We supply firms that build packing and palletising lines. They keep asking for a driverless pallet stacker that takes full pallets off the end of the line and puts them into low racking. They'd sell it as part of their line, so their own service people will look after it. I reckon on 200 a year. On price it sits in the middle of the market.

It has to lift 1,500 kg with the load centre 600 mm from the fork face, and reach shelves at 2.6 m in under 40 s. The pallets are 1,000 by 1,200, entered from the short side, with no boards across the bottom of the entries. Each entry is 100 mm high and runs from 80 to 360 mm out from the centre line. The truck must pass a 2.7 m door and be no wider than 900 mm, no longer than 2.5 m and under 1,500 kg, because some will work on mezzanines. It should turn within a 2.0 m radius. Count on 50 m in a minute with a full pallet, on dry indoor concrete with hollows up to 10 mm deep, and 150 full pallets a day, 250 days a year, for eight years. It runs on 24 V, charges itself between jobs, and lets one person change the battery without a hoist. It must find its way with nothing laid in the floor and meet ISO 3691-4. Anyone on foot must be able to take over and drive it.

The maker is a steel fabricator that cuts, folds and welds plate. Its milling machine takes nothing over half a metre, and there is no money for moulding dies, though simple formers are fine.

The designer's answer:

**What the pallet and the door demand**

The payload weighs 14.7 kN. Each fork heel sees 7.35 kN × 0.6 m = 4.4 kN m. The duty is 150 × 250 × 8 = 300,000 full lifts, so welds are judged by fatigue. The door limits the lowered truck to 2.7 m, yet the forks must pass 2.6 m. I start from 1,100 kg for a truck of this class.

**Where the load stands, and how it rises**

| Choice | Option | At the brief's limits | Verdict |
|---|---|---|---|
| Support | Counterweight | load 0.8 m ahead of the axle, ballast 0.8 m behind: 1,500 kg only to balance | too heavy |
| | Legs beside the pallet | 1,000 + 2 × 110 = 1,220 wide | too wide |
| | Legs under the forks | fits, as the entries have no bottom boards | chosen |
| Mast | One fixed stage | rails over 3 m | misses the door |
| | Two stages, chains doubling the stroke | 2,050 mast, 1,420 stroke | chosen |
| Drive motor | Swivels with the wheel | three 25 mm² leads flex through 180° | leads wear |
| | Stands still on the steering axis | only the gearbox swivels | chosen |

The forks are 200 wide on 480 centres, so they fill 140 to 340 mm from the centre line. Lowered, they are 85 high.

**Legs in 55 mm of height**

Between the floor and the fork's top plate there is room for a leg 55 deep. A bogie carries about 8.9 kN, 716 mm beyond the floor plate's edge: 6.4 kN m. Solid bar of 110 × 55 has a modulus of 55.5 cm³, which gives 115 MPa. A tube with a 6 mm wall would reach about 200 MPa beside a weld, too much for this duty. The solid legs weigh 50 kg each. Two rollers in each rocking bogie share the load at about 4.5 kN each; they are rated at 700 kg.

**Mast, rams and chains**

With an estimated 153 kg of carriage and 178 kg of inner mast, the rams must push 2 × (14.7 + 1.5) + 1.7 = 34 kN. Two 40 mm plungers give 40 kN at 160 bar. The pump's 6.5 l/min moves them at 43 mm/s and the forks at 86 mm/s. Fully out, 1,710 mm of each plunger is bare. A 32 mm rod on a 40 mm piston would push as hard, but as a pin-ended strut it buckles at about 36 kN and carries 17, a factor of 2.1 where the trade asks for about 3.5, and a buckled rod could drop the pallet. The plungers, free for 1,890 mm from the collar to the head beam, buckle at 36 × (40/32)⁴ × (1,710/1,890)² = 72 kN, 4.2 times the load. Their barrels are 50 mm tubes with a 3.5 mm wall, which sees 16 × 43 / (2 × 3.5) = 98 MPa. A collar steadies each barrel.

Each BL534 chain holds 49 kN against 8.1 kN. With full load the tipping moment puts up to 15.4 kN on a mast roller and 76 MPa into each outer rail. The 88.5 mm rollers have 0.5 mm of play, and shimmed acetal pads take the side thrust.

**Fork heels**

The leg passes through a gate in the carriage plate exactly where the heel wants support. The fork's top plate therefore runs through the gate, over the leg, and is welded on both faces. Beside it the heel is bevelled 7 mm and welded right through from outside. I estimate 205 MPa at the ground weld toe and about 450,000 rated lifts, still to be tested.

**Drive and steering without milling the frame**

The frame is far over half a metre, so the bearing seat and the motor pilots sit on a loose plate, 412 × 340 × 15, milled in one set-up. It hangs under the welded deck on three shims, so a warped deck can't bend it.

| Axis | Needed | Available |
|---|---|---|
| Traction | 2,770 kg × 9.81 × 2% × 0.115 m = 62 N m rolling | 110 N m rated, 330 peak; gearbox 400 |
| Steering | 0.7 × 9.3 kN × 19 mm = about 124 N m at standstill | 200 N m rated through 5:1 |
| Lift | 34 kN | 40 kN |

The wheel steers 90° each way. A 16 N m spring-applied brake acts through 24:1. Two sprung casters steady the drive end. With the wheel in a 10 mm hollow each caster takes 64.5 N/mm × 22 mm = 1.4 kN, so the wheel keeps about 6.5 of its estimated 9.3 kN, and over 5 kN without a pallet.

**Seeing people, and the blind flanks**

One safety scanner looks ahead at 180 mm over the floor. A second looks back at 150 mm under the raised carriage; both are below the top of a lying person. The navigation scanner stands above the mast as it is when travelling with forks at 300.

No scanner sees the flanks. I weighed side scanners against a speed limit tied to wheel angle and took the limit: 1 m/s up to 10°, 0.5 to 20°, 0.3 to 35° and 0.15 beyond. At 10° the wheel end moves sideways at 1 × sin 10° = 0.17 m/s. Two contactors in series, each with its own safety output, cut the power.

For hand driving, a tiller swivels 70° each way, which the controller turns into 90° at the wheel. A gas spring lifts it upright when released, and the brake then closes.

**Pieces and how the shop makes them**

| Pieces | Material | Process and what it asks |
|---|---|---|
| Frame plates, skirt | S235 or S355 | laser, fold or roll, weld; most threads after welding |
| Legs, rails, cross tubes | S355 | sawn stock; inner rails and cross tubes drilled |
| Drive plate | S355 | plasma, then one milling set-up |
| Carriage plate; forks | S355 | plasma; laser and fold |
| Pins, except the tiller's stop pin; steering gears | C45 | turned and ground; hobbed and hardened |
| Chain pulleys, anchors, tiller's stop pin | 42CrMo4 | turned; the pin hardened and ground |
| Hood | ABS | vacuum-formed over a raised tool, so it has draft |
| Cover, hood insert | ABS | cut flat, bent hot over formers |
| Control box | DC01 | laser, rolled corners |
| Sensor arm | 6061-T6 | sawn tube |
| Side pads | acetal | turned |

Turning, grinding, hobbing, hardening and vacuum forming must be bought in. At 200 a year only the hood earns a tool beyond simple formers. Bought parts include motors, gearbox, steering bearing, rams, power pack, wheels, battery, scanners and tiller head.

**Power, oil and looms**

A 24 V, 210 Ah battery feeds a 325 A fuse. Traction peak plus steering is 250 + 45 = 295 A; while the pump runs, traction is held to 90 A. A collector under the truck charges it at 60 A. A hose and steel pipes feed the rams. The signal looms cross above the battery and climb a duct on the mast. The fork loom runs in a groove of a chain pulley, with a sprung tensioner for chain wear.

**Assembly and service**

Weld and paint the frame, then fit bogies and casters. Build the drive on its plate at the bench and screw it in from below. Rams, mast and carriage follow, then the control box, battery, looms and covers. The battery rolls out sideways on tracks after its connector is unplugged and the door and stop on that side come off. The hood is slotted to slide off past the tiller. Changing the drive wheel means jacking up the truck.

**Check against the brief**

| Target | Verdict |
|---|---|
| 1,500 kg at 600 mm | met on lift force, and by the sum above on buckling, at 4.2 times the load; buckling and stability with the load raised to be tested |
| 2.6 m in under 40 s | met: forks reach 2,925; to set a pallet on a 2.6 m shelf they rise to about 2,750, which takes 31 s |
| Pallet entries | met: 85 high, 140 to 340 |
| Door 2.7 m | met: 2,428 with the mast lowered |
| 900 wide, 2.5 m long | met: 811 over the door screws; 2,223, or about 2,360 with the tiller down |
| Turning radius 2.0 m | met: about 1.75 m |
| Under 1,500 kg | met by estimate: the pieces add up to about 1,270, 15% over my starting figure |
| 50 m in a minute | met on a straight run at 1 m/s; bends are slower |
| 10 mm hollows | met for one hollow at a time: 12 mm of caster travel; missed with the drive wheel and a leg in hollows together, as a caster then needs 10 + 10 × 275/480 = 15.7 mm: its travel must grow to at least 16 |
| 300,000 full lifts | to be tested at the heel welds; life of the leg welds at 115 MPa to be worked out |
| 150 pallets a day on self-charging | not shown: lifts to 2,750 take 125 A × 31 s × 150 = 161 Ah a day, 2.7 h of charging; driving and electronics must be added and the shift hours asked for, then to be tested |
| 24 V; battery without a hoist | 24 V met; the change needs a roller trolley alongside, which isn't in the model yet and must be designed; pulling effort to be tested |
| Navigation without floor marks | to be tested on site |
| Taking over on foot | met only for those who have the key: tiller with drive and lift controls; the brief says anyone, so the buyer must say whether the key may stay in the switch |
| ISO 3691-4 | to be tested |
| Mid-market price | not costed |

Weak spots that stay open: the leg noses reach about 270 MPa with full load and 5 kN sideways and yield near 7 kN; at a friction of 0.7 the tyres can pass on 6.2 kN, so fatigue under repeated side loads must be worked out before release. The rear safety field is muted with the forks low or at a load station, so the truck then creeps below 0.3 m/s; I must ask the buyer whether those places can be marked as hazard zones. Sharp steering is slow because of the flanks; whether that suits the routes is also a question for the buyer.

design.py (build123d, millimetres) builds the pieces and their assembly, and ends with product, the parts list, where each made piece names the folder of its shop programs. Its other words: bodies: what moves as one, the first standing still; joins: how the copies of a body hold; joints: a tree, each at 0 in the pose drawn; stops: copies that meet at the end of a range; loops: pins that close a linkage; couples: gears, screws, belts and cables; rolls: how it runs on the floor; springs: their two ends; cables: drawn only; order: each copy with the way it comes from, and how far; show: about six seconds of the product at work; along: threaded on before the wire is fixed; carries: the load of its use; yearly: how many are made in a year; spec: the ratings, loads, sizes and flows of such a product; drives: what moves each axis; tools: tool points with their payload. Part 1 of 6:

FILE: design.py
"""Driverless fork-over pallet stacker, 1500 kg at 600 mm. x across, y toward the fork tips, origin on the floor under the steering axis."""

import functools
import math

from build123d import *


# Body in plan
HALF = 400
NOSE_Y, NOSE_R, NOSE_ANGLE, CORNER_R = -218, 900, 19.5, 130
CLEARANCE = 35
TOP = 900  # hood deck and battery lid

# Chassis
PLATE, PLATE_BEND = 8, 10
INSIDE = HALF - PLATE
SEAM_Y, SEAM_KNEE, SIDE_TOP, SIDE_TOP_Y, SIDE_END, SIDE_END_TOP = 28, 650, 868, (88, 430), 570, 720
BULKHEAD_Y, WALL_Y = 184, 432  # front faces of the battery well's walls
LEDGE_Z, LEDGE_HALF, LEDGE_REACH, LEDGE_EAR = 897, 362, 56, (34, 24)  # their top flanges
STOP_EAR, STOP_EAR_PITCH = (16, 46), 66  # back the hood on each side of the stop button
FLOOR_Z, FLOOR_T = 75, 12
FLOOR_TOP = FLOOR_Z + FLOOR_T
SEAT_Z, SEAT_DEPTH, SEAT_RELIEF = 350, 3, (244, 5)  # the steering bearing's seat in the drive plate; the recess that frees its inner ring
DRIVE_T, DRIVE_R, DRIVE_X, DRIVE_EAR, DRIVE_ACCESS = 15, 170, (-216, 196), 68, 18  # the drive plate, and its holes over the ring screws
DRIVE_SEATS, DRIVE_SHIM, DRIVE_PITCH, DRIVE_DOWEL = ((-90, 156, 0), (-90, -156, 0), (180, 0, 90)), (56, 26, 2), 32, (8, 24)  # on three shims the welded deck can't warp it
PILOT_PLAY, PILOT_STOCK = 0.05, 4  # of the drive plate's four pilots, which are milled in one set-up
DRIVE_LOW = SEAT_Z - SEAT_DEPTH
DRIVE_TOP = DRIVE_LOW + DRIVE_T
DECK_T, DECK_WINDOW = 12, (143, -213)  # radius and left end of the window for the motors
DECK_LOW = DRIVE_TOP + DRIVE_SHIM[2]
DECK_TOP = DECK_LOW + DECK_T
SKIRT_END = 70
SKIRT_WINDOWS = ((-12, 12, 282, 336), (-13, -5, 78, 158))  # degrees round the nose and heights: to the steering gears behind the cover, to the wheel's screws behind the bumper
HATCH_Y, HATCH, HATCH_R = 315, (218, 683), 4  # the battery slides in through the side
CLOSER = (47, 8, 620)  # flat bar between side plate and mast
LOOM_Z, LOOM_X, POWER_X = 815, -215, (-135, -170)  # ways over the battery: the looms, plus and minus
LOOM_GROMMET, POWER_GROMMET, DECK_GROMMET, NOSE_GROMMET = (32, 24), (24, 16), (20, 12), (14, 8)  # hole and bore
DUCT, DUCT_WALL, DUCT_Z = (40, 50), 2, (845, 1470)  # guards the looms on the mast
NOSE_LEAD_Z, DECK_LEAD, CHARGE_LEAD = 116, (-250, -90), (130, 146)  # leads through the skirt and the deck

# Legs and bogies
FORK_X = 240
LEG, LEG_END = (110, 55), 1250  # solid bar: 115 MPa at the floor's edge with the rated load; the weld ends there are ground
NOSE_T, NOSE_FROM, NOSE_TO, NOSE_TIP, NOSE_LOW = 12, 1190, 1460, (8, 36), 15  # two cheeks and a solid tip: 65 MPa with the rated load, 270 with 5 kN sideways as well
BOGIE_Y, BOGIE_SPAN, BOGIE_T, BOGIE_R = 1355, 116, 10, (19, 24)
BOGIE_STOP_R, ROCK = 30, 10  # a screw's dog in a curved slot; degrees each way
BOGIE_STOP, PIN_SCREW = (12, 25, 8.5, 6.3), (6, 25, 4, 3.25)  # ISO 4028: thread, length, and the dog's diameter and length
PIN_GROOVE = (16, 4.3)  # root and width; with stops and pin screws backed out, the pin pushes through and the bogie lifts out
LOAD_D, LOAD_W, LOAD_HUB = 80, 70, 74
AXLE_D, SLEEVE_D, SLEEVE_L, SLEEVE_BODY = 20, 28, 109, (32, LOAD_HUB + 1)  # the sleeve's shoulders set the gap for the rollers

# Sprung casters
CASTER_AT, CASTER_H, CASTER_D, CASTER_W, CASTER_TRAIL = (275, 20), 155, 125, 50, 38
CASTER_PLATE, CASTER_HOLES, PAD_T, PEDESTAL = (105, 135, 4), (80, 105), 12, (70, 9)
CASTER_SHIM = 2  # chosen on the truck so that both casters just touch a level floor
CASTER_TRAVEL, PLUNGER_D, PLUNGER_SPIGOT, GUIDE_BUSH, CASTER_PIN, CASTER_PIN_Z = 12, 50, (30, 8), (55, 20), 10, 220
CASTER_SPRING = dict(wire=7, outer=48, active_coils=5.5, free_length=88, fitted_length=76)
PAD_TOP = CASTER_H + CASTER_SHIM + PAD_T
GUIDE_Z, PLUNGER_TOP = PAD_TOP + CASTER_TRAVEL, DECK_LOW - CASTER_SPRING["fitted_length"]

# Covers
COVER_T, COVER_LOW, COVER_TOP, COVER_GAP = 5, 270, 698, 2
HORN_RISE = ((50, 0), (38, 1), (27, 4), (17, 12), (8, 32), (0, 62))  # degrees before the side, height over the front edge
HORN = ((20, 850), (50, 868))
COVER_SCREW = (14.4, 308)  # degrees round the nose, height
COVER_PEGS, PEG, HOOK, HOOK_TIP, HOOK_DROP = ((50, 550), (100, 820)), (5, 6), (80, 36), 15, 6  # hooks on the cover's wings drop on studs behind the side plates
HOOD_T, HOOD_LOW, HOOD_END, HOOD_DRAFT, HOOD_EDGE = 3, 680, 148, 3, 16
HOOD_RIDGE = ((-260, 712), (-76, 720), (14, 882), (80, TOP), (260, TOP))
SCOOP, SCOOP_X, SCOOP_R = ((-300, 701), (-47, 711), (74, 940)), 348, 45
SCOOP_CORNER, SCOOP_RIM, COLUMN_FOOT = 12, 7, 5  # blends
COLUMN_HALF, COLUMN_TOP, COLUMN_END, COLUMN_DRAFT, COLUMN_EDGE = 146, 925, 110, 3, 24
HOOD_SCREW, HOOD_POST_X, HOOD_POST_Y = (345, 126), 30, (-95, 67)
HOOD_SLOT, INSERT_Y, INSERT_SLOPE = 84, (40, 91), 75  # the hood slides off past the tiller; an insert that stays on the truck fills its slot
STOP_AT, GAUGE_AT, KEY_AT, PANEL_HOLE, GAUGE_D = (188, 104), (285, 108), (-135, 876), 22.5, 40
KEY_DISH = (50, 8, 1.5)  # diameter, rim and floor
LIMITER, LIMITER_FLANGE = {6: 9, 8: 11}, 1  # flanged steel sleeves that keep a screw from crushing plastic: screw and hole
SHEET, SHEET_BEND = 2, 2
LID_T, LID_EDGE, LID_SCREW_X, LID_SCREW_Y = 3, 24, 250, (162, 400)
LID_GRIP = (110, 30)  # the lid lifts off four screw heads without a tool, and the battery connector lies under it
DOOR, DOOR_LOW, DOOR_SCREW = (246, 745), 42, (160, 56)
LOCK_AT, LOCK_HOLE = (233, 717), (19.2, 16.2)
PULL_AT, PULL, PULL_RIM, PULL_WALL = (305, LOCK_AT[1]), (70, 34, 16), 5, 1.5  # the recessed pull beside the lock
VENT_Z, VENT_SLOT, VENT_PITCH, VENT_N = 238, (80, 6), 16, 6
BUMPER_T, BUMPER_Z, BUMPER_R, BUMPER_CENTRE, BUMPER_ARC, BUMPER_NOTCH = 4, (70, 170), 365, -20, 66, (9, 115)
TAB_ANGLE, TAB_REACH, TAB_TOP, BUMPER_SCREW_Z = 50, 18, 190, (88, 171)
STAY_W, STAY_SCREW_Z = 36, 94  # the scanner's shelf turns up behind the middle of the bumper
CANOPY_Z, CANOPY_HALF, CANOPY_OUT, SHELF_W = 258, 275, 92, 110
GUARD, GUARD_LOW, GUARD_SCREWS = (610, 500, 4), 905, (560, 400)

# Mast
MAST_Y, MAST_HALF, MAST_TOP = 568, 345, 2050
RAIL, RAIL_WALL, RAIL_GAP = (56, 117), 14, 4  # rolled mast section, drawn as an even channel
INNER_HALF = MAST_HALF - RAIL[0] - RAIL_GAP
RAIL_BACK = MAST_Y - RAIL[1] / 2
STROKE, RISE = 1420, 165  # of the inner mast: in all, and as drawn
INNER_LOW, INNER_L, RIB, RIB_WALL, RIB_L = 100, 1935, (40, 76), 6, 1380
POST_Y, POST_T, POST_X, POST_TOP = WALL_Y + PLATE, 6, 255, 2040
POST_SCREW_Y, POST_SCREW_Z = 485, (1297, 1654)
CROSS, CROSS_WALL, CROSS_L, CROSS_Z, CONSOLE_SCREW_X = (60, 80), 6, 584, (1450, 1720, 1930), 215
TUBE_CHEEK_T = 8  # closes the cross tubes and takes the twist of the chain anchors
LOOM_BRACKET, LOOM_GLAND_X, LOOM_BRACKET_HOLES = (30, 140, 12), 141, (0, 24)  # holds the fork loom's tensioner; comes off to draw the inner mast
TENSION_D, TENSION_BORE, TENSION_STOP, TENSION_HEAD, TENSION_TRAVEL = 16, 10, 19, (26, 14), (-5, 45)  # a sprung sleeve that pays out loom as the chains wear
TENSION_SPRING = dict(wire=1.6, outer=24, active_coils=10, free_length=115, fitted_length=80)  # 20 to 46 N
COLLAR_Z, COLLAR_X = 1500, 252
RAM_AT, RAM_D, RAM_BORE, ROD_D, RAM_L, RAM_SPIGOT, RAM_PORT, PISTON = (285, 477), 50, 43, 40, 1593, 20, 30, (60, 40)  # plungers: a 32 mm rod would buckle at twice its load
BEAM_Z, BEAM_H, BEAM_BACK, BEAM_WAIST, BEAM_HALF = 1970, 60, 450, 496, 320
TIE = (496, 12, 80)
RAIL_CAP, OVERRUN = (80, RAIL[1], 12), 15  # closes each inner rail and stops the carriage this far past its stroke
INNER_ROLLERS, CARRIAGE_ROLLERS = (150, 570), (150, 550)  # heights when lowered
ROLLER_D, ROLLER_BORE, ROLLER_W = 88.5, 40, 28
STUB_SPIGOT, STUB_SHOULDER, STUB_L = (12, 4), (50, 10), 43.5  # the spigot only locates; a fillet weld round the shoulder carries the roller
STUB_HOLE = STUB_SPIGOT[1] + 1  # blind, so that the web's inner face stays whole for the carriage's side pads
SIDE_PAD, PAD_SEAT, PAD_SHIM, PAD_SINK = (24, 10), 9.8, 2, (10.5, 6)  # the shim is chosen for 0.3 of side play
CHAIN_X, CHAIN_D, CHAIN_R, PULLEY_Y, PULLEY_Z = 115, 16, 56, 562, 1970
PULLEY_D, PULLEY_W, PULLEY_TRACK, PULLEY_GROOVE, PULLEY_BEARING = 120, 58, 22, (20, 10), (25, 62, 25.4)
BORE_CLIP = (65, 2, 5.5)  # DIN 472 for the pulley bearing: groove, thickness, width
CHEEK_T, CHEEK_GAP, CHEEK_R = 10, 62, 40
KEEPER, KEEPER_R = (CHEEK_GAP + 2 * CHEEK_T, 30, 8), 66  # a bar over each pulley that neither chain nor loom can pass
ANCHOR_PLATE, ANCHOR_BAR, ANCHOR_BAR_Z = (380, 150, 25), (410, 60, 30), 300
ANCHOR_SCREW_X, ANCHOR_SCREW_Y, ANCHOR_SLEEVE = (-165, -65, 65, 165), 403, (20, 13)
ANCHOR_D, ANCHOR_HEAD, ANCHOR_SLOT, ANCHOR_FINGER, ANCHOR_PIN = 16, (32, 32), (5.2, 17), 2.3, (6, 8)  # a comb for the two pairs of plates of a leaf chain BL534
ANCHOR_L, ANCHOR_LIFT = (75, 124), (14, 58)  # shank and height over the seat, on the mast and on the carriage, where each chain has 46 of take-up
ANCHOR_NUTS, SPLIT_PIN = (14.8, 8), (4, 8)  # heights of the load nut and of the thin ones; the split pin's hole and its way from the shank's end

# Carriage and forks, heights when lowered
FORK_Y, FORK_L, FORK_TOP, FORK, FORK_T, FORK_BEND = 680, 1150, 85, (200, 60), 8, 12
TIP_L, TIP_W, TIP_T, TIP_LOW, FORK_WINDOW = 175, 125, 6, 30, (88, 176)
STIFFENER = (20, 800, 40)
GATE_W, TONGUE_L = 120, 36  # each fork's top plate runs through the frame over the leg and is welded to both of its faces
HEEL_BEVEL = 7  # 45 degrees, beside the tongue: the heel is welded right through from outside, under a fillet 25 long and 10 high with ground toes
CONDUIT, CONDUIT_X, CONDUIT_HOLE, TIP_SINK = (12, 1), FORK_X - 78, 14, 2  # a steel tube guards each tip sensor's lead; the sensor's face is sunk
CONDUIT_Z = FORK_TOP - FORK_T - CONDUIT[0] / 2
FRAME_T, FRAME_LOW, FRAME_TOP, FRAME_R = 30, 20, 520, 70
FRAME_WINDOWS = ((0, 425, 350, 110), (0, 225, 350, 110), (300, 340, 90, 220), (-300, 340, 90, 220))
BRACKET_T, BRACKET_BACK = 20, 528
PALLET_CAMERA, PALLET_CAMERA_Z, PALLET_CAMERA_HOLES, PALLET_SWITCH = (100, 44), 110, (134, 0), (108, 110)
JUNCTION_X, JUNCTION_HOLES = 170, (0, 44)

# Drive unit
WHEEL_D, WHEEL_W, WHEEL_RIM, WHEEL_PCD, WHEEL_PILOT, HUB_X = 230, 75, 190, 80, 45, 8
SLEW = dict(bore=160, outer=295, wide=35, pitch=227.5, inner_pcd=184, outer_pcd=270)
SLEW_SINK = 11
MODULE, RING_TEETH, PINION_TEETH, BACKLASH, RING_H, RING_FACE, RING_BOSS = 3, 105, 21, 0.3, 27, 24, 212
MESH = MODULE * (RING_TEETH + PINION_TEETH) / 2
SLEW_Z = SEAT_Z - SLEW["wide"]
RING_Z = SLEW_Z - RING_H
STEER_ANGLE, ENCODER_ANGLE, STEER_PILOT, STEER_PCD, ENCODER_PILOT, ENCODER_PCD = 150, 210, 80, 100, 36, 70
STEER_SHAFT, STEER_KEY, STEER_FACE = 20, (6, 22, 3.5, 2.8), RING_FACE + 2  # DIN 6885: width, length, depth in the shaft and in the hub
ENCODER_SHAFT, ENCODER_KEY, ENCODER_FACE = 10, (3, 10, 1.8, 1.4), 14
HELICAL, BEVEL, LAY_X = 4, 6, 62  # gearbox stages, and its upright shaft
MOTOR_D, MOTOR_L, MOTOR_FLANGE, MOTOR_PILOT, MOTOR_PCD, MOTOR_SHAFT = 160, 210, (210, 12), (130, 4), 186, 20  # it stands still on the steering axis; only the gearbox swivels
BRAKE_D, BRAKE_L, BRAKE_PCD = 128, 57, 112

# Hydraulics
PACK_AT, PACK_Z, PACK_SCREW_X, TANK = (280, 105), 585, 41, (180, 190, 170)  # the tank holds 5 l, of which the rams take 3.6
TEE, TEE_Z, TEE_PORT_X, TEE_SCREWS, GALLERY_Z = (100, 52, 50), 260, 32, (32, 28), 12
PIPE_D, PIPE_WALL, PIPE_BEND, PIPE_TOP, FEED_Z, ELBOW_REACH = 10, 1.5, 30, 400, 480, 28
PACK_BLOCK, PACK_PORT_Y, HOSE_BEND, WALL_ELBOW = (110, 70), 65, 100, (16, 35)  # the wall elbow's thread and its length
ELBOW_X, HOSE_X = RAM_AT[0] - RAM_D / 2 - ELBOW_REACH, PACK_AT[0] - PACK_BLOCK[0] / 2 - ELBOW_REACH

# Electrics under the hood
PANEL_X, PANEL_Z, PANEL_T, PANEL_SCREWS = (-380, 186), (380, 778), 8, ((-215, 400), (150, 400), (-215, 650), (176, 670))
PANEL_Y, FOOT = BULKHEAD_Y - PANEL_T, 5
CASE_H, SOCKET_H, LUG_H, STUD_H = 48, 50, 58, 66  # over the panel: the units' cases, their sockets' floors, the cable lugs and the studs
CONTROLLER_HOLES, TRACTION_AT, STEERING_AT = (122, 162), (-300, 678), (-300, 480)
CONTACTOR_HOLES, MAINS_AT, CONTACTORS_AT = (66, 0), ((-106, 720), (-187, 720)), ((125, 670), (0, 435))  # two in series; pump and charge
FUSE_HOLES, FUSES_AT = (104, 0), {"Main": (0, 755), "Control": (0, 590), "Steering": (0, 549), "Charge": (0, 508), "Pump": (125, 750)}
CONVERTER_HOLES, CONVERTER_AT = (0, 144), (125, 520)
HUB_HOLES, SAFETY_MODULE_AT, HUB_AT = (104, 0), (0, 702), (0, 642)
BLADE_FUSE, BLADE_SINK = (3.8, 11, 9), 4  # mini blade fuses, ISO 8820-3, in the face of the signal hub
MINUS_BAR_HOLES, MINUS_BAR_AT = (0, 156), (-90, 575)
BATTERY, BATTERY_HANDLE = (624, 212, 627), (120, 40, 480)  # a bow on each end: width, reach and height
TRACK, TRACK_Y, TRACK_ROLLER, TRACK_PITCH, TRACK_HOLES = (590, 40, 24), 70, 20, 50, (300, 0)  # the battery rolls out through either side
BATTERY_Z = FLOOR_TOP + TRACK[2]
BATTERY_STOP, BATTERY_STOP_HOLES, BATTERY_GUIDE, BATTERY_PLAY = (25, 120, 40), (0, 80), (600, 8, 40), 2  # the guides are welded at their ends
PLUG, PLUG_NOSE, PLUG_AT, PLUG_PITCH, PLUG_HOLES = (70, 108, 33), 40, (-85, 300), 35, (35, 0)  # a 350 A battery connector; PLUG_AT is its cable end
PLUG_SHELF = (60, 148, 8)
COLLECTOR, COLLECTOR_Z, COLLECTOR_HOLES = (70, 60, 52), 75, (88, 0)
SCANNER, NOSE_SCANNER, REAR_SCANNER, SCANNER_SCREWS = (102, 105, 152), (-268, 66), (520, 36), (25, 75)  # they scan 180 and 150 over the floor, under the top of a lying person (ISO 3691-4)
CRADLE_W, CRADLE_PLAY = 132, 5  # the rear scanner hangs in a notch of the floor and looks out under the raised carriage
DRAW_WIRE, DRAW_WIRE_AT, DRAW_WIRE_HOLES, WIRE_OUTLET = (46, 56, 84), (-176, 573), (0, 72), 23  # it stands in the outer rail's shadow, as the rear scanner sees it
WIRE_AT = (DRAW_WIRE_AT[0], DRAW_WIRE_AT[1] + WIRE_OUTLET)

# Tiller
BRIDGE_Z, BRIDGE, BRIDGE_T, BRIDGE_END = 852, (150, 66), 6, -120
HOUSING_FLANGE, HOUSING_D, HOUSING_H, HOUSING_PCD, TILLER_BEARING = (112, 10), 76, 52, 94, (25, 47, 12)
CROWN_BORE, CROWN_H, SWIVEL_PIN, SWIVEL_PIN_Z = 54, 16, (12, 30), 9  # part of a rim on the housing stops the post's cross pin
POST_BORE, POST_SHOULDER, POST_NECK, POST_HEAD, POST_TAIL, POST_PCD = 14, (32, 2), (52, 17), (64, 19), 30, 48
ANGLE_SENSOR_HOLES = (0, 76)
SWIVEL = 70  # keeps a hand on the upright grip clear of the control box; the steering controller turns the wheel 90 for it
YOKE_Z, YOKE_D, YOKE_H, YOKE_T, YOKE_GAP, YOKE_R = 928, 132, 24, 8, 85, 34
PIVOT_Z, PIVOT_D, LEAN, SWING = 1010, 12, 10, 75
ARM, ARM_WALL, ARM_SPAN, LUG_T, LUG_R, LUG_L = (70, 56), 3, (48, 270), 6, 40, 110
SPRING_R, SPRING_ANGLE, SPRING_TOP, SPRING_PIN, SPRING_EYE = 27, 150, (10, 215), 8, 10
SWITCH_R, SWITCH_ANGLE, SWITCH_POST, SWITCH_GAP = 49, 310, (6, 20, 32), 1.5  # a brake switch for each channel looks at the lobe on its own lug's rim
LOBE_R, DRIVING = 56, (11, 61)  # degrees down between which the lobe covers the switch
SHROUD_R, SHROUD_T, SHROUD_EDGE, SHROUD_FROM, SHROUD_TOP = LOBE_R + 3, 2.5, 6, 18, 44  # the ribbed cover behind the hinge, from the pivot
SHROUD_RIB, SHROUD_RIB_Z, SHROUD_SCREWS = (3, 5), range(-52, 33, 14), ((26, -45), (26, -3))
HEAD_SCREW_S = 252
HEAD_ROWS = ((270, 42, 33), (295, 62, 34), (325, 112, 34), (355, 156, 31), (380, 172, 24), (392, 160, 14))  # along the arm, half width, half depth
GRIP_PATH, GRIP_D, GRIP_S = ((140, 364), (192, 398), (190, 444), (135, 470), (90, 474)), 30, 474
HEAD_BOSS, HEAD_BOSS_S, BELLY, WING = (96, 88, 170), 420, (84, 116, 46), (26, 56)

# Control box
BOX_HALF, BOX_Y, BOX_TOP, BOX_R, BOX_CHIN, BOX_LOW, CHIN_R = 300, (192, 380), 2010, 60, 1465, 1384, 30
SCREEN_Z, BEZEL, SCREEN_BODY, SCREEN_GLASS, SCREEN_HOLES = 1660, (290, 226, 10), (256, 192, 42), (232, 134), (274, 210)
ANTENNA_AT, GRILLE_AT, BOX_STOP_AT, BEACON_AT = (300, 1898), (285, 1775), (282, 1512), (192, 250)
GRILLE_SLOT, GRILLE_PITCH, GRILLE_N, SPEAKER_HOLES = (52, 5), 9, 7, 72
CLEAT, FACE_SCREW_X, LIP = (320, 16, 12), 130, 34
COMPUTER_AT, COMPUTER_HOLES = (-150, 1825), (216, 90)
SAFETY_AT, SAFETY_HOLES = (40, 1825), (106, 0)
ROUTER_AT, ROUTER_HOLES = (-120, 1610), (126, 0)
BOARD_AT, BOARD, BOARD_HOLES, BOARD_LIFT = (110, 1575), (120, 90, 1.6), (110, 80), 10
BOARD_TERMINALS = [(u, -35) for u in (-37, 0, 37)] + [(u, 37) for u in (-37, -13, 13, 37)]  # pin 1 of each socket
BOX_LOOM_AT, FORK_LOOM_AT, GROMMETS = (LOOM_X, 1535), (LOOM_GLAND_X, 1790), ((40, 32), (20, 12))
CLINCH = {3: (4.2, 4.2), 4: (5.4, 7.9), 5: (6.4, 8.7)}  # self-clinching nuts and standoffs: hole, body

# Sensor arm
BOOM, BOOM_WALL, BOOM_R, BOOM_Y, BOOM_MITRE = (140, 100), 8, 10, (0, 378), 22
RISER, RISER_Y, RISER_SCREW_X = (140, 25, 25), (235, 350), 45
ARM_BRACKET, ARM_BRACKET_SCREWS = (160, 100, 10), (90, 26)  # a rolled angle under the roof carries the arm on the top cross tube
BOOM_Z = BOX_TOP + RISER[2] + BOOM[1] / 2
BOOM_TOP = BOOM_Z + BOOM[1] / 2
BOOM_LEAD_Y, CAMERA_SCREW_Y, SPOT_LEAD_Y, ARM_GROMMET, ROOF_GROMMET = 292, 55, 100, (12, 6.4), (25, 20)
NAV_Y, NAV_PLATE, NAV_POSTS, NAV_POST_H, NAV_HOLES = 312, (150, 150, 6), (110, 110), 65, (60, 60)
NAV_POST = (55, 25)  # hexagon and upper stud; the plate is levelled between two nuts on each
SPOT, SPOT_STRIP, SPOT_KNEE, SPOT_UP, SPOT_TILT, SPOT_FOOT_Y, SPOT_HOLES = (140, 76, 48), (30, 4), -14, 82, 25, (22, 50), (0, 30)

BASE = (Align.CENTER, Align.CENTER, Align.MIN)
HUNG = (Align.CENTER, Align.CENTER, Align.MAX)
SIDES = (1, -1)


def sin(degrees):
    return math.sin(math.radians(degrees))


def cos(degrees):
    return math.cos(math.radians(degrees))


def tan(degrees):
    return math.tan(math.radians(degrees))


def polar(radius, degrees):
    return radius * cos(degrees), radius * sin(degrees)


def grid(pitch, centre=(0, 0)):
    """The corners of a hole pattern; two holes where one pitch is 0."""
    return sorted({(centre[0] + i * pitch[0] / 2, centre[1] + j * pitch[1] / 2) for i in SIDES for j in SIDES})


def facing(point, normal, across=None):
    """The place of a screw or fitting whose z axis points along normal."""
    return Location(Plane(point, x_dir=across, z_dir=normal))


def drill(places, d, depth):
    """Holes from each place, against its z axis."""
    with Locations(*places):
        Cylinder(d / 2, depth, align=HUNG, mode=Mode.SUBTRACT)


def blind(places, d, depth):
    """Drilled holes that end in the drill's point."""
    drill(places, d, depth)
    with Locations(*[p * Pos(0, 0, -depth) for p in places]):
        Cone(0, d / 2, d / 2 / tan(59), align=HUNG, mode=Mode.SUBTRACT)


def tapped(places, d, depth, core, core_depth):
    drill(places, d, depth)
    blind(places, core, core_depth)


def folded(points, thick, radius):
    """Section of a folded sheet along the corners of its middle line; radius is the inner one, for all bends or for each."""
    with BuildSketch() as section:
        with BuildLine():
            FilletPolyline(*points, radius=[r + thick / 2 for r in radius] if isinstance(radius, tuple) else radius + thick / 2)
        trace(line_width=thick)
    return section.sketch


def plan(inset, back):
    """The drive end seen from above, inset from its outer line and ending at y = back."""
    apex = NOSE_Y + NOSE_R - (NOSE_R - inset) / cos(NOSE_ANGLE)
    half = HALF - inset
    corner = apex + half * tan(NOSE_ANGLE)
    with BuildSketch() as outline:
        Polygon((-half, back), (-half, corner), (0, apex), (half, corner), (half, back), align=None)
        fillet(outline.vertices().sort_by(Axis.Y)[1:3], CORNER_R - inset)
        fillet(outline.vertices().sort_by(Axis.Y)[0], NOSE_R - inset)
    return outline.sketch


def ends(part):
    """The outer edges of a turned piece's two end faces."""
    faces = part.faces().filter_by(Plane.XY).sort_by(Axis.Z)
    return faces[0].outer_wire().edges() + faces[-1].outer_wire().edges()


def rims(part, d):
    """The circular edges of diameter d."""
    return part.edges().filter_by(GeomType.CIRCLE).filter_by(lambda e: abs(2 * e.radius - d) < 0.005)


def creases(part):
    """The edges at which two faces meet at an angle."""
    normals = {}
    for face in part.faces():
        for edge in face.edges():
            normals.setdefault(edge, []).append(face.normal_at(edge @ 0.5))
    return ShapeList(edge for edge, met in normals.items() if met[0].get_angle(met[-1]) > 2)


def groove(z, width, root, d):
    """A turned groove from z upward."""
    with BuildSketch(Plane.XZ, mode=Mode.PRIVATE) as section:
        with Locations((root / 2, z)):
            Rectangle(d - root, width, align=(Align.MIN, Align.MIN))
    revolve(section.sketch, axis=Axis.Z, mode=Mode.SUBTRACT)


def gear_outline(teeth):
    """Involute teeth of 20 degrees; one tooth points along x."""
    pitch = MODULE * teeth / 2
    base, root, tip = pitch * cos(20), pitch - 1.25 * MODULE, pitch + MODULE
    involute = lambda r: math.tan(math.acos(base / r)) - math.acos(base / r)
    half = lambda r: math.degrees((math.pi * MODULE / 2 - BACKLASH) / (2 * pitch) + involute(pitch) - involute(max(r, base)))
    start = max(base, root)
    radii = [start + (tip - start) * k / 4 for k in range(5)]
    edges = []
    for k in range(teeth):
        a, b = 360 * k / teeth, 360 * (k + 1) / teeth
        for side in SIDES:
            edges.append(Edge.make_spline([Vector(polar(r, a + side * half(r))) for r in radii]))
            if start > root:
                edges.append(Edge.make_line(polar(root, a + side * half(root)), polar(start, a + side * half(root))))
        edges.append(Edge.make_three_point_arc(polar(tip, a - half(tip)), polar(tip, a), polar(tip, a + half(tip))))
        edges.append(Edge.make_three_point_arc(polar(root, a + half(root)), polar(root, (a + b) / 2), polar(root, b - half(root))))
    outline = Face(Wire.combine(edges, 1e-5)[0])
    outline = outline.fillet_2d(0.45 * MODULE, outline.vertices().filter_by(lambda v: math.hypot(v.X, v.Y) < root + 0.01))
    return outline if outline.normal_at().Z > 0 else -outline


# Places that several pieces share
NOSE_CENTRE = NOSE_Y + NOSE_R
CORNER = (HALF - CORNER_R, NOSE_CENTRE - NOSE_R / cos(NOSE_ANGLE) + HALF * tan(NOSE_ANGLE) + CORNER_R * tan(45 - NOSE_ANGLE / 2))
STEER_AT, ENCODER_AT = polar(MESH, STEER_ANGLE), polar(MESH, ENCODER_ANGLE)
CHIN_SLOPE = math.degrees(math.atan2(BOX_CHIN - BOX_LOW, BOX_Y[1] - BOX_Y[0]))
SPRING_FOOT = (-SPRING_R * sin(SPRING_ANGLE), SPRING_R * cos(SPRING_ANGLE))
SWITCH_AT = polar(SWITCH_R, SWITCH_ANGLE)
PLUG_SCREWS = grid(PLUG_HOLES[::-1], (PLUG_AT[0] + PLUG_SHELF[0] / 2, PLUG_AT[1]))
TRACKS = grid((0, 2 * TRACK_Y), (0, HATCH_Y))
FLOOR_END = MAST_Y + RAIL[1] / 2 + 12
ARM_BRACKET_HOLES = grid(ARM_BRACKET_SCREWS, (0, 4))  # about the middle of a cross tube
COLLECTOR_SCREWS = grid(COLLECTOR_HOLES, (CHARGE_LEAD[0], COLLECTOR_Z))


def on_nose(centre, radius, angle, z):
    """A place on an arc round the nose, facing outward."""
    return facing((radius * sin(angle), centre - radius * cos(angle), z), (sin(angle), -cos(angle), 0))


def on_column(depth=0):
    """The key switch's place on the right wall of the hood's column."""
    x = COLUMN_HALF - (KEY_AT[1] - HOOD_LOW) * tan(COLUMN_DRAFT)
    return facing((x, *KEY_AT), (cos(COLUMN_DRAFT), 0, sin(COLUMN_DRAFT)), (0, 1, 0)) * Pos(0, 0, -depth)


NOSE_LEAD = on_nose(NOSE_CENTRE, NOSE_R - PLATE, 0, NOSE_LEAD_Z)
COVER_SCREWS = [on_nose(NOSE_CENTRE, NOSE_R - PLATE + COVER_T, s * COVER_SCREW[0], COVER_SCREW[1]) for s in SIDES]
BUMPER_SCREWS = [Pos(s * CORNER[0], 0, 0) * on_nose(CORNER[1], CORNER_R - PLATE + BUMPER_T, s * TAB_ANGLE, z) for s in SIDES for z in BUMPER_SCREW_Z]
STAY_SCREW = on_nose(BUMPER_CENTRE, BUMPER_R + BUMPER_T, 0, STAY_SCREW_Z)
BATTERY_STOPS = grid((BATTERY[0] + BATTERY_STOP[0], 0), (0, HATCH_Y))
CHIN_SCREWS = [facing((s * FACE_SCREW_X, BOX_Y[1] - 22, BOX_LOW + 22 * tan(CHIN_SLOPE)), (0, -sin(CHIN_SLOPE), -cos(CHIN_SLOPE))) for s in SIDES]
STEER_SCREWS = [Pos(*STEER_AT, DRIVE_TOP) * Pos(*polar(STEER_PCD / 2, a), 0) for a in (45, 135, 225, 315)]
ENCODER_SCREWS = [Pos(*ENCODER_AT, DRIVE_TOP) * Pos(*polar(ENCODER_PCD / 2, ENCODER_ANGLE + a), 0) for a in (90, 270)]
SLEW_HOLES = [polar(SLEW["inner_pcd"] / 2, 15 + 30 * k) for k in range(12)]
MOTOR_HOLES = [polar(MOTOR_PCD / 2, 30 + 60 * k) for k in range(6)]
DRIVE_SHIMS = [Pos(x, y, 0) * Rot(0, 0, turn) for x, y, turn in DRIVE_SEATS]
DRIVE_SCREWS = [p * Pos(s * DRIVE_PITCH / 2, 0, 0) for p in DRIVE_SHIMS for s in SIDES]


# Chassis: one weldment with the legs and the outer mast


def make_side_plate():
    with BuildPart() as plate:
        with BuildSketch(Plane.YZ) as outline:
            Polygon((SEAM_Y, CLEARANCE), (SIDE_END, CLEARANCE), (SIDE_END, SIDE_END_TOP), (SIDE_TOP_Y[1], SIDE_TOP), (SIDE_TOP_Y[0], SIDE_TOP), (SEAM_Y, SEAM_KNEE), align=None)
            fillet(outline.vertices().group_by(Axis.X)[-1], 20)
            with Locations((HATCH_Y, FLOOR_TOP - HATCH_R + HATCH[1] / 2)):
                RectangleRounded(*HATCH, HATCH_R, mode=Mode.SUBTRACT)
            with Locations(grid((DOOR_SCREW[0], 0), (HATCH_Y, DOOR_SCREW[1]))):
                Circle(6 / 2, mode=Mode.SUBTRACT)  # M6 for the door
        extrude(amount=PLATE / 2, both=True)
    return plate.part


def well_wall(low, shoulder):
    """A wall of the battery well: its front face on y = 0, a ledge folded forward at the top."""
    with BuildPart() as wall:
        with BuildSketch(Plane.YZ):
            add(folded([(PLATE / 2, low), (PLATE / 2, LEDGE_Z - PLATE / 2), (PLATE - LEDGE_REACH, LEDGE_Z - PLATE / 2)], PLATE, PLATE_BEND))
        extrude(amount=LEDGE_HALF, both=True)
        with Locations((0, PLATE / 2, low)):
            Box(2 * INSIDE, PLATE, shoulder - low, align=BASE)
        drill([facing((LOOM_X, 0, LOOM_Z), (0, -1, 0))], LOOM_GROMMET[0], PLATE)
    return wall.part


def make_bulkhead():
    with BuildPart() as bulkhead:
        add(well_wall(CLEARANCE, SIDE_TOP - 12))
        with Locations([(s * (LEDGE_HALF - LEDGE_EAR[0] / 2), PLATE - LEDGE_REACH - LEDGE_EAR[1] / 2, LEDGE_Z) for s in SIDES]):
            Box(*LEDGE_EAR, PLATE, align=HUNG)
        with Locations([(x, y, LEDGE_Z) for x, y in grid((STOP_EAR_PITCH, 0), (STOP_AT[0], PLATE - LEDGE_REACH - STOP_EAR[1] / 2))]):
            Box(*STOP_EAR, PLATE, align=HUNG)
        drill([Pos(s * x, y - BULKHEAD_Y, LEDGE_Z) for x, y in (HOOD_SCREW, (LID_SCREW_X, LID_SCREW_Y[0])) for s in SIDES], 6, PLATE)
        drill([facing((x, 0, z), (0, -1, 0)) for x, z in PANEL_SCREWS], 8, PLATE)
        drill([facing((PACK_AT[0] + s * PACK_SCREW_X, 0, PACK_Z), (0, -1, 0)) for s in SIDES], 11, PLATE)
        drill([facing((x, 0, LOOM_Z), (0, -1, 0)) for x in POWER_X], POWER_GROMMET[0], PLATE)
        drill([facing((HOSE_X, 0, LOOM_Z), (0, -1, 0))], LOOM_GROMMET[0], PLATE)
        drill([facing((x, 0, z), (0, -1, 0)) for x, z in COLLECTOR_SCREWS], 5, PLATE)  # M5
    return bulkhead.part


def make_rear_wall():
    with BuildPart() as wall:
        add(well_wall(FLOOR_TOP, SIDE_TOP - 24))
        drill([Pos(s * LID_SCREW_X, LID_SCREW_Y[1] - WALL_Y, LEDGE_Z) for s in SIDES], 6, PLATE)
        drill([facing((s * TEE_SCREWS[0] / 2, 0, TEE_Z + TEE_SCREWS[1]), (0, -1, 0)) for s in SIDES], 9, PLATE)
        drill([facing((HOSE_X, 0, LOOM_Z), (0, -1, 0))], WALL_ELBOW[0] + 1, PLATE)
    return wall.part


def make_floor():
    front, notch, half_notch = BULKHEAD_Y + PLATE, REAR_SCANNER[0] - CRADLE_PLAY, SCANNER[0] / 2 + CRADLE_PLAY
    with BuildPart() as floor:
        with BuildSketch() as outline:
            with BuildLine():
                half = Polyline((0, front), (INSIDE, front), (INSIDE, SIDE_END), (MAST_HALF + 12, FLOOR_END), (half_notch, FLOOR_END), (half_notch, notch), (0, notch))
                mirror(half, Plane.YZ)
            make_face()
            fillet(outline.vertices().filter_by(lambda v: abs(v.Y - notch) < 1 and abs(v.X) > 1), 2 * CRADLE_PLAY)
            with Locations(grid((2 * RAM_AT[0], 0), (0, RAM_AT[1]))):
                Circle(RAM_SPIGOT / 2 + 0.25, mode=Mode.SUBTRACT)
            with Locations(grid(DRAW_WIRE_HOLES, DRAW_WIRE_AT)):
                Circle(5 / 2, mode=Mode.SUBTRACT)  # M5
            with Locations([at for track in TRACKS for at in grid(TRACK_HOLES, track)]):
                Circle(6 / 2, mode=Mode.SUBTRACT)  # M6
            with Locations([at for stop in BATTERY_STOPS for at in grid(BATTERY_STOP_HOLES, stop)]):
                Circle(8 / 2, mode=Mode.SUBTRACT)  # M8
        extrude(amount=FLOOR_T)
    return floor.part


def make_scanner_cradle():
    """Bridges the floor's notch from below; the origin lies under the back of the rear scanner."""
    x, t, top = (CRADLE_W - POST_T) / 2, POST_T / 2, FLOOR_Z - REAR_SCANNER[1]
    with BuildPart() as cradle:
        with BuildSketch(Plane.XZ):
            add(folded([(-x, top), (-x, -t), (x, -t), (x, top)], POST_T, PLATE))
        extrude(amount=REAR_SCANNER[0] - FLOOR_END)
        drill([Pos(0, y, 0) for y in SCANNER_SCREWS], 6.6, POST_T)
    return cradle.part


def d_shape(radius, left, corner):
    """Round about the steering axis on the right, square as far as x = left."""
    with BuildSketch() as outline:
        Rectangle(-left, 2 * radius, align=(Align.MAX, Align.CENTER))
        fillet(outline.vertices().group_by(Axis.X)[0], corner)
        Circle(radius)
    return outline.sketch


def make_deck():
    with BuildPart() as deck:
        with BuildSketch():
            add(plan(2 * PLATE, BULKHEAD_Y))
            add(d_shape(*DECK_WINDOW, DECK_T), mode=Mode.SUBTRACT)
            with Locations(DRIVE_SCREWS):
                Circle(10 / 2, mode=Mode.SUBTRACT)  # M10 for the drive plate
            with Locations(DRIVE_SHIMS):
                Circle(DRIVE_DOWEL[0] / 2 + 0.15, mode=Mode.SUBTRACT)
            for centre, d in ((DECK_LEAD, DECK_GROMMET[0]), (CHARGE_LEAD, GROMMETS[0][0])):
                with Locations(centre):
                    Circle(d / 2, mode=Mode.SUBTRACT)
        extrude(amount=DECK_T)
    return deck.part


DRIVE_PILOTS = (((0, 0), MOTOR_PILOT[0]), (STEER_AT, STEER_PILOT), (ENCODER_AT, ENCODER_PILOT))


def drive_blank():
    with BuildPart() as plate:
        with BuildSketch() as outline:
            add(d_shape(DRIVE_R, DRIVE_X[0], 30))
            Rectangle(DRIVE_X[1], DRIVE_EAR, align=(Align.MIN, Align.CENTER))
            fillet(outline.vertices().filter_by(lambda v: v.X > 1), 10)
            for centre, d in DRIVE_PILOTS:
                with Locations(centre):
                    Circle((d - PILOT_STOCK) / 2, mode=Mode.SUBTRACT)
        extrude(amount=DRIVE_T)
    return plate.part


def make_drive_plate():
    """Screwed under the deck; it carries the steering bearing below and both motors and the encoder above."""
    with BuildPart() as plate:
        add(drive_blank())
        Cylinder((SLEW["outer"] + PILOT_PLAY) / 2, SEAT_DEPTH, align=BASE, mode=Mode.SUBTRACT)
        Cylinder(SEAT_RELIEF[0] / 2, SEAT_RELIEF[1], align=BASE, mode=Mode.SUBTRACT)
        for centre, d in DRIVE_PILOTS:
            drill([Pos(*centre, DRIVE_T)], d + PILOT_PLAY, DRIVE_T)
        with PolarLocations(SLEW["outer_pcd"] / 2, 12, 15):
            Hole(10 / 2)  # M10 for the steering bearing
        with Locations(SLEW_HOLES):
            Hole(DRIVE_ACCESS / 2)
        with Locations(MOTOR_HOLES):
            Hole(8 / 2)  # M8
        drill([Pos(0, 0, -DRIVE_LOW) * p for p in STEER_SCREWS + ENCODER_SCREWS], 6, DRIVE_T)  # M6
        with Locations(DRIVE_SCREWS):
            Hole(11 / 2)
        with Locations(DRIVE_SHIMS):
            Hole(DRIVE_DOWEL[0] / 2)
    return plate.part


def make_drive_shim():
    with BuildPart() as shim:
        with BuildSketch():
            RectangleRounded(*DRIVE_SHIM[:2], 4)
            Circle(DRIVE_DOWEL[0] / 2 + 0.15, mode=Mode.SUBTRACT)
            with Locations(grid((DRIVE_PITCH, 0))):
                Circle(11 / 2, mode=Mode.SUBTRACT)
        extrude(amount=DRIVE_SHIM[2])
    return shim.part


def nose_window(start, end, low, high):
    """What is cut away for a window, square to the nose."""
    corners = ((NOSE_R, start), (NOSE_R + 30, (start + end) / 2), (NOSE_R, end), (NOSE_R - 40, end), (NOSE_R - 40, start))
    with BuildPart() as window:
        with BuildSketch(Plane.XY.offset(low)):
            Polygon(*[(r * sin(a), NOSE_CENTRE - r * cos(a)) for r, a in corners], align=None)
        extrude(amount=high - low)
        fillet(window.edges().filter_by(lambda e: abs(e.length - 40) < 0.01), 12)
    return window.part


def make_skirt():
    with BuildPart() as skirt:
        with BuildSketch(Plane.XY.offset(CLEARANCE)):
            add(plan(PLATE, SKIRT_END))
            add(plan(2 * PLATE, SKIRT_END), mode=Mode.SUBTRACT)
        extrude(amount=DECK_TOP - CLEARANCE)
        drill(COVER_SCREWS + BUMPER_SCREWS, 8, 20)  # M8
        drill([NOSE_LEAD * Pos(0, 0, 1)], NOSE_GROMMET[0], 20)
        add([nose_window(*window) for window in SKIRT_WINDOWS], mode=Mode.SUBTRACT)
    return skirt.part


def make_canopy():
    """Shields the nose scanner from above."""
    with BuildPart() as canopy:
        with BuildSketch() as outline:
            with Locations((0, NOSE_CENTRE)):
                Circle(NOSE_R + CANOPY_OUT)
            with Locations((0, NOSE_Y / 2)):
                Rectangle(2 * CANOPY_HALF, HALF, align=(Align.CENTER, Align.MAX), mode=Mode.INTERSECT)
            fillet(outline.vertices().filter_by(lambda v: v.Y < NOSE_Y and abs(v.X) > 1), 50)
            add(plan(PLATE, SKIRT_END), mode=Mode.SUBTRACT)
        extrude(amount=POST_T)
    return canopy.part


def make_scanner_shelf():
    t, front = POST_T / 2, NOSE_SCANNER[0] - SCANNER[1]
    stay, screw = BUMPER_CENTRE - math.sqrt(BUMPER_R ** 2 - (STAY_W / 2) ** 2) + t, STAY_SCREW_Z - NOSE_SCANNER[1]
    with BuildPart() as shelf:
        with BuildSketch():
            with Locations((0, front + 12)):
                RectangleRounded(SHELF_W, 2 * SCANNER[1], 20, align=(Align.CENTER, Align.MIN))
            add(plan(PLATE, SKIRT_END), mode=Mode.SUBTRACT)
        extrude(amount=-POST_T)
        with BuildSketch(Plane.YZ):
            add(folded([(front + 20, -t), (stay, -t), (stay, screw + 14)], POST_T, POST_T))
        extrude(amount=STAY_W / 2, both=True)
        drill([Pos(0, NOSE_SCANNER[0] - y, 0) for y in SCANNER_SCREWS], 6.6, POST_T)
        drill([facing((0, stay - t, screw), (0, -1, 0))], 8, POST_T)  # M8
    return shelf.part


def bar(x, y, z):
    with BuildPart() as piece:
        Box(x, y, z)
    return piece.part


def tube(size, wall, length, radius):
    """Rectangular hollow section along z, from z = 0."""
    with BuildPart() as piece:
        with BuildSketch():
            RectangleRounded(*size, radius)
            if radius > wall:
                RectangleRounded(size[0] - 2 * wall, size[1] - 2 * wall, radius - wall, mode=Mode.SUBTRACT)
            else:
                Rectangle(size[0] - 2 * wall, size[1] - 2 * wall, mode=Mode.SUBTRACT)
        extrude(amount=length)
    return piece.part


def channel(size, wall, length):
    """Channel along z, its back on x = 0, its flanges toward +x."""
    with BuildPart() as piece:
        with BuildSketch():
            Rectangle(*size, align=(Align.MIN, Align.CENTER))
            with Locations((wall, 0)):
                Rectangle(size[0], size[1] - 2 * wall, align=(Align.MIN, Align.CENTER), mode=Mode.SUBTRACT)
        extrude(amount=length)
    return piece.part


def make_closing_bar():
    return bar(*CLOSER)


def make_leg():
    return bar(LEG[0], LEG_END - BULKHEAD_Y - PLATE, LEG[1])


NOSE_W = LEG[0] + 2 * NOSE_T


def make_nose_cheek():
    """Laps the leg's side; the origin lies on the floor under the bogie's pin."""
    with BuildPart() as cheek:
        with BuildSketch(Plane.YZ):
            with Locations((NOSE_FROM - BOGIE_Y, NOSE_LOW)):
                Rectangle(NOSE_TO - NOSE_FROM, FLOOR_Z - NOSE_LOW, align=(Align.MIN, Align.MIN))
            with Locations((0, LOAD_D / 2)):
                Circle(AXLE_D / 2, mode=Mode.SUBTRACT)
            with Locations((BOGIE_STOP_R, LOAD_D / 2)):
                Circle(BOGIE_STOP[0] / 2, mode=Mode.SUBTRACT)  # M12
        extrude(amount=NOSE_T / 2, both=True)
        drill([Pos(0, 0, FLOOR_Z)], PIN_SCREW[0], FLOOR_Z - LOAD_D / 2)  # M6
    return cheek.part


def make_leg_nose():
    """The round tip that ties both cheeks together; its back lies on y = 0."""
    half, (side, reach) = NOSE_W / 2, NOSE_TIP
    with BuildPart() as nose:
        with BuildSketch(Plane.XY.offset(NOSE_LOW)):
            with BuildLine():
                Polyline((-half, side), (-half, 0), (half, 0), (half, side))
                ThreePointArc((half, side), (0, reach), (-half, side))
            make_face()
        extrude(amount=FLOOR_Z - NOSE_LOW)
    return nose.part


def make_bogie_plate():
    with BuildPart() as plate:
        with BuildSketch():
            SlotCenterToCenter(BOGIE_SPAN, 2 * BOGIE_R[0])
            Circle(BOGIE_R[1])
            Circle(SLEEVE_D / 2 + 0.15, mode=Mode.SUBTRACT)
            with Locations(grid((BOGIE_SPAN, 0))):
                Circle(AXLE_D / 2, mode=Mode.SUBTRACT)
            SlotArc(Edge.make_three_point_arc(*[polar(BOGIE_STOP_R, a) for a in (0.6 - ROCK, 0, ROCK - 0.6)]), BOGIE_STOP[2] + 0.7, mode=Mode.SUBTRACT)
        extrude(amount=BOGIE_T / 2, both=True)
    return plate.part


def sleeve(d, bore, length, edge):
    with BuildPart() as piece:
        Cylinder(d / 2, length)
        chamfer(ends(piece.part), edge)
        Hole(bore / 2)
    return piece.part


def make_bogie_sleeve():
    with BuildPart() as piece:
        Cylinder(SLEEVE_D / 2, SLEEVE_L)
        chamfer(ends(piece.part), 0.5)
        Cylinder(SLEEVE_BODY[0] / 2, SLEEVE_BODY[1])
        Hole(AXLE_D / 2 + 0.05)
    return piece.part


CIRCLIPS = {6: (5.7, 0.7, 1.3, 2.7), 8: (7.6, 0.8, 1.5, 3.2), 12: (11.5, 1, 1.8, 3.3), 16: (15.2, 1, 2.2, 3.7), 20: (19, 1.2, 2.6, 4), 25: (23.9, 1.2, 3, 4.4), 30: (28.6, 1.5, 3.5, 5), 40: (37.5, 1.75, 4.4, 6)}  # DIN 471: groove, thickness, width, lug


def clipped_pin(d, grip, play=0.04):
    """A pin with a circlip groove outside each end of its grip."""
    root, thick = CIRCLIPS[d][:2]
    with BuildPart() as pin:
        Cylinder((d - play) / 2, grip + 2 * thick + 6)
        chamfer(ends(pin.part), 0.8)
        for z in (grip / 2, -grip / 2 - thick - 0.1):
            groove(z, thick + 0.1, root, d + 1)
    return pin.part


AXLE_GRIP = SLEEVE_BODY[1] + 2 * BOGIE_T + 0.4


def make_roller_axle():
    return clipped_pin(AXLE_D, AXLE_GRIP)


CHAIN_GRIP = ANCHOR_HEAD[0] + 0.4

def make_bogie_pin():
    """Flush with the cheeks; a screw's dog stands in each groove."""
    root, wide = PIN_GROOVE
    with BuildPart() as pin:
        Cylinder(AXLE_D / 2 - 0.02, NOSE_W)
        chamfer(ends(pin.part), 0.8)
        for s in SIDES:
            groove(s * (LEG[0] + NOSE_T) / 2 - wide / 2, wide, root, AXLE_D + 1)
    return pin.part


CASTER_SLOT = (CASTER_PIN + 0.4, CASTER_PIN_Z - GUIDE_Z + 0.2, CASTER_TRAVEL + 1)  # width, lower centre and length between the centres


def make_caster_post():
    """Guides the plunger in two bushes; its lower end, on z = 0, stops the pad."""
    wide, low, long = CASTER_SLOT
    with BuildPart() as post:
        Cylinder(PEDESTAL[0] / 2, DECK_LOW - GUIDE_Z, align=BASE)
        Hole(PEDESTAL[0] / 2 - PEDESTAL[1])
        drill([Pos(0, 0, PLUNGER_TOP - GUIDE_Z)], GUIDE_BUSH[0], PLUNGER_TOP - GUIDE_Z)
        chamfer(rims(post.part, GUIDE_BUSH[0]).sort_by(Axis.Z)[0], 1)
        with BuildSketch(Plane.YZ):
            with Locations((0, low + long / 2)):
                SlotCenterToCenter(long, wide, rotation=90)
        extrude(amount=PEDESTAL[0], both=True, mode=Mode.SUBTRACT)
    return post.part


def make_caster_plunger():
    """Stands on the pad, on z = 0; its spigot is welded from below."""
    with BuildPart() as plunger:
        Cylinder(PLUNGER_D / 2 - 0.02, PLUNGER_TOP - PAD_TOP, align=BASE)
        Cylinder(PLUNGER_SPIGOT[0] / 2 - 0.15, PLUNGER_SPIGOT[1], align=HUNG)
        chamfer(ends(plunger.part), 1)
        drill([facing((PLUNGER_D, 0, CASTER_PIN_Z - PAD_TOP), (1, 0, 0))], CASTER_PIN, 2 * PLUNGER_D)
    return plunger.part


def coil(wire, outer, fitted_length, **_):
    """A compression spring as it sits, drawn as a tube."""
    return ring(outer, outer - 2 * wire, 0, fitted_length)


def make_caster_spring():
    return coil(**CASTER_SPRING)


def make_caster_pad():
    with BuildPart() as pad:
        with BuildSketch():
            RectangleRounded(CASTER_PLATE[0] + 5, CASTER_PLATE[1] + 10, 10)
            Circle(PLUNGER_SPIGOT[0] / 2, mode=Mode.SUBTRACT)
            with Locations(grid(CASTER_HOLES)):
                Circle(8 / 2, mode=Mode.SUBTRACT)  # M8
        extrude(amount=PAD_T)
    return pad.part


def make_caster_shim():
    with BuildPart() as shim:
        with BuildSketch():
            RectangleRounded(*CASTER_PLATE[:2], 8)
            with Locations(grid(CASTER_HOLES)):
                Circle(9 / 2, mode=Mode.SUBTRACT)
        extrude(amount=CASTER_SHIM)
    return shim.part


def make_battery_guide():
    return bar(*BATTERY_GUIDE)


def make_plug_shelf():
    """Carries the battery connector on the bulkhead; the origin lies under its two screws."""
    with BuildPart() as shelf:
        with Locations((0, BULKHEAD_Y + PLATE - PLUG_AT[1], 0)):
            Box(*PLUG_SHELF, align=(Align.CENTER, Align.MIN, Align.MAX))
        with Locations(grid(PLUG_HOLES[::-1])):
            Hole(6 / 2)  # M6
    return shelf.part


def make_battery_stop():
    with BuildPart() as stop:
        Box(*BATTERY_STOP, align=BASE)
        with Locations(grid(BATTERY_STOP_HOLES)):
            Hole(9 / 2)
    return stop.part


# Covers


def make_cover():
    """The orange wrap; its edge sweeps up into a horn at each side."""
    knee, seam = (SEAM_Y - COVER_GAP, SEAM_KNEE), (SIDE_TOP_Y[0] - COVER_GAP, SIDE_TOP)
    with BuildPart() as sweep_up:
        for angle, rise in HORN_RISE:
            with BuildSketch(Plane((*CORNER, COVER_TOP + rise), x_dir=(cos(angle), -sin(angle), 0), z_dir=(-sin(angle), -cos(angle), 0))):
                with Locations((CORNER_R, 0)):
                    Rectangle(60, TOP - COVER_TOP - rise, align=(Align.CENTER, Align.MIN))
        loft()
    with BuildPart() as cover:
        with BuildSketch(Plane.XY.offset(COVER_LOW)):
            add(plan(PLATE - COVER_T, seam[0] + 10))
            add(plan(PLATE, seam[0] + 10), mode=Mode.SUBTRACT)
        extrude(amount=SIDE_TOP - COVER_LOW)
        with BuildSketch(Plane.XY.offset(COVER_TOP)):
            reach = polar(2 * CORNER_R, -HORN_RISE[0][0])
            Polygon(*[(s * (CORNER[0] + x), CORNER[1] + y) for s, (x, y) in ((-1, (0, 0)), (-1, reach), (1, reach), (1, (0, 0)))], align=None)
        extrude(amount=TOP - COVER_TOP, mode=Mode.SUBTRACT)
        add([sweep_up.part, sweep_up.part.mirror(Plane.YZ)], mode=Mode.SUBTRACT)
        with BuildSketch(Plane.YZ):
            with BuildLine():
                FilletPolyline((CORNER[1], COVER_TOP + HORN_RISE[-1][1]), *HORN, radius=25)
                Polyline(HORN[-1], seam, knee, (knee[0], 0), (200, 0), (200, TOP), (CORNER[1], TOP), (CORNER[1], COVER_TOP + HORN_RISE[-1][1]))
            make_face()
        extrude(amount=HALF, both=True, mode=Mode.SUBTRACT)
        drill([p * Pos(0, 0, 1) for p in COVER_SCREWS], LIMITER[8], 10)
    return cover.part


def make_cover_hook():
    """Glued inside a wing, it reaches behind the side plate; the origin is its stud."""
    with BuildPart() as hook:
        with BuildSketch(Plane.YZ):
            with Locations((HOOK_TIP, -HOOK_DROP)):
                RectangleRounded(*HOOK, 4, align=(Align.MAX, Align.MIN))
            SlotCenterPoint((0, -HOOK_DROP), (0, 0), PEG[0] + 2, mode=Mode.SUBTRACT)
        extrude(amount=COVER_T / 2, both=True)
    return hook.part
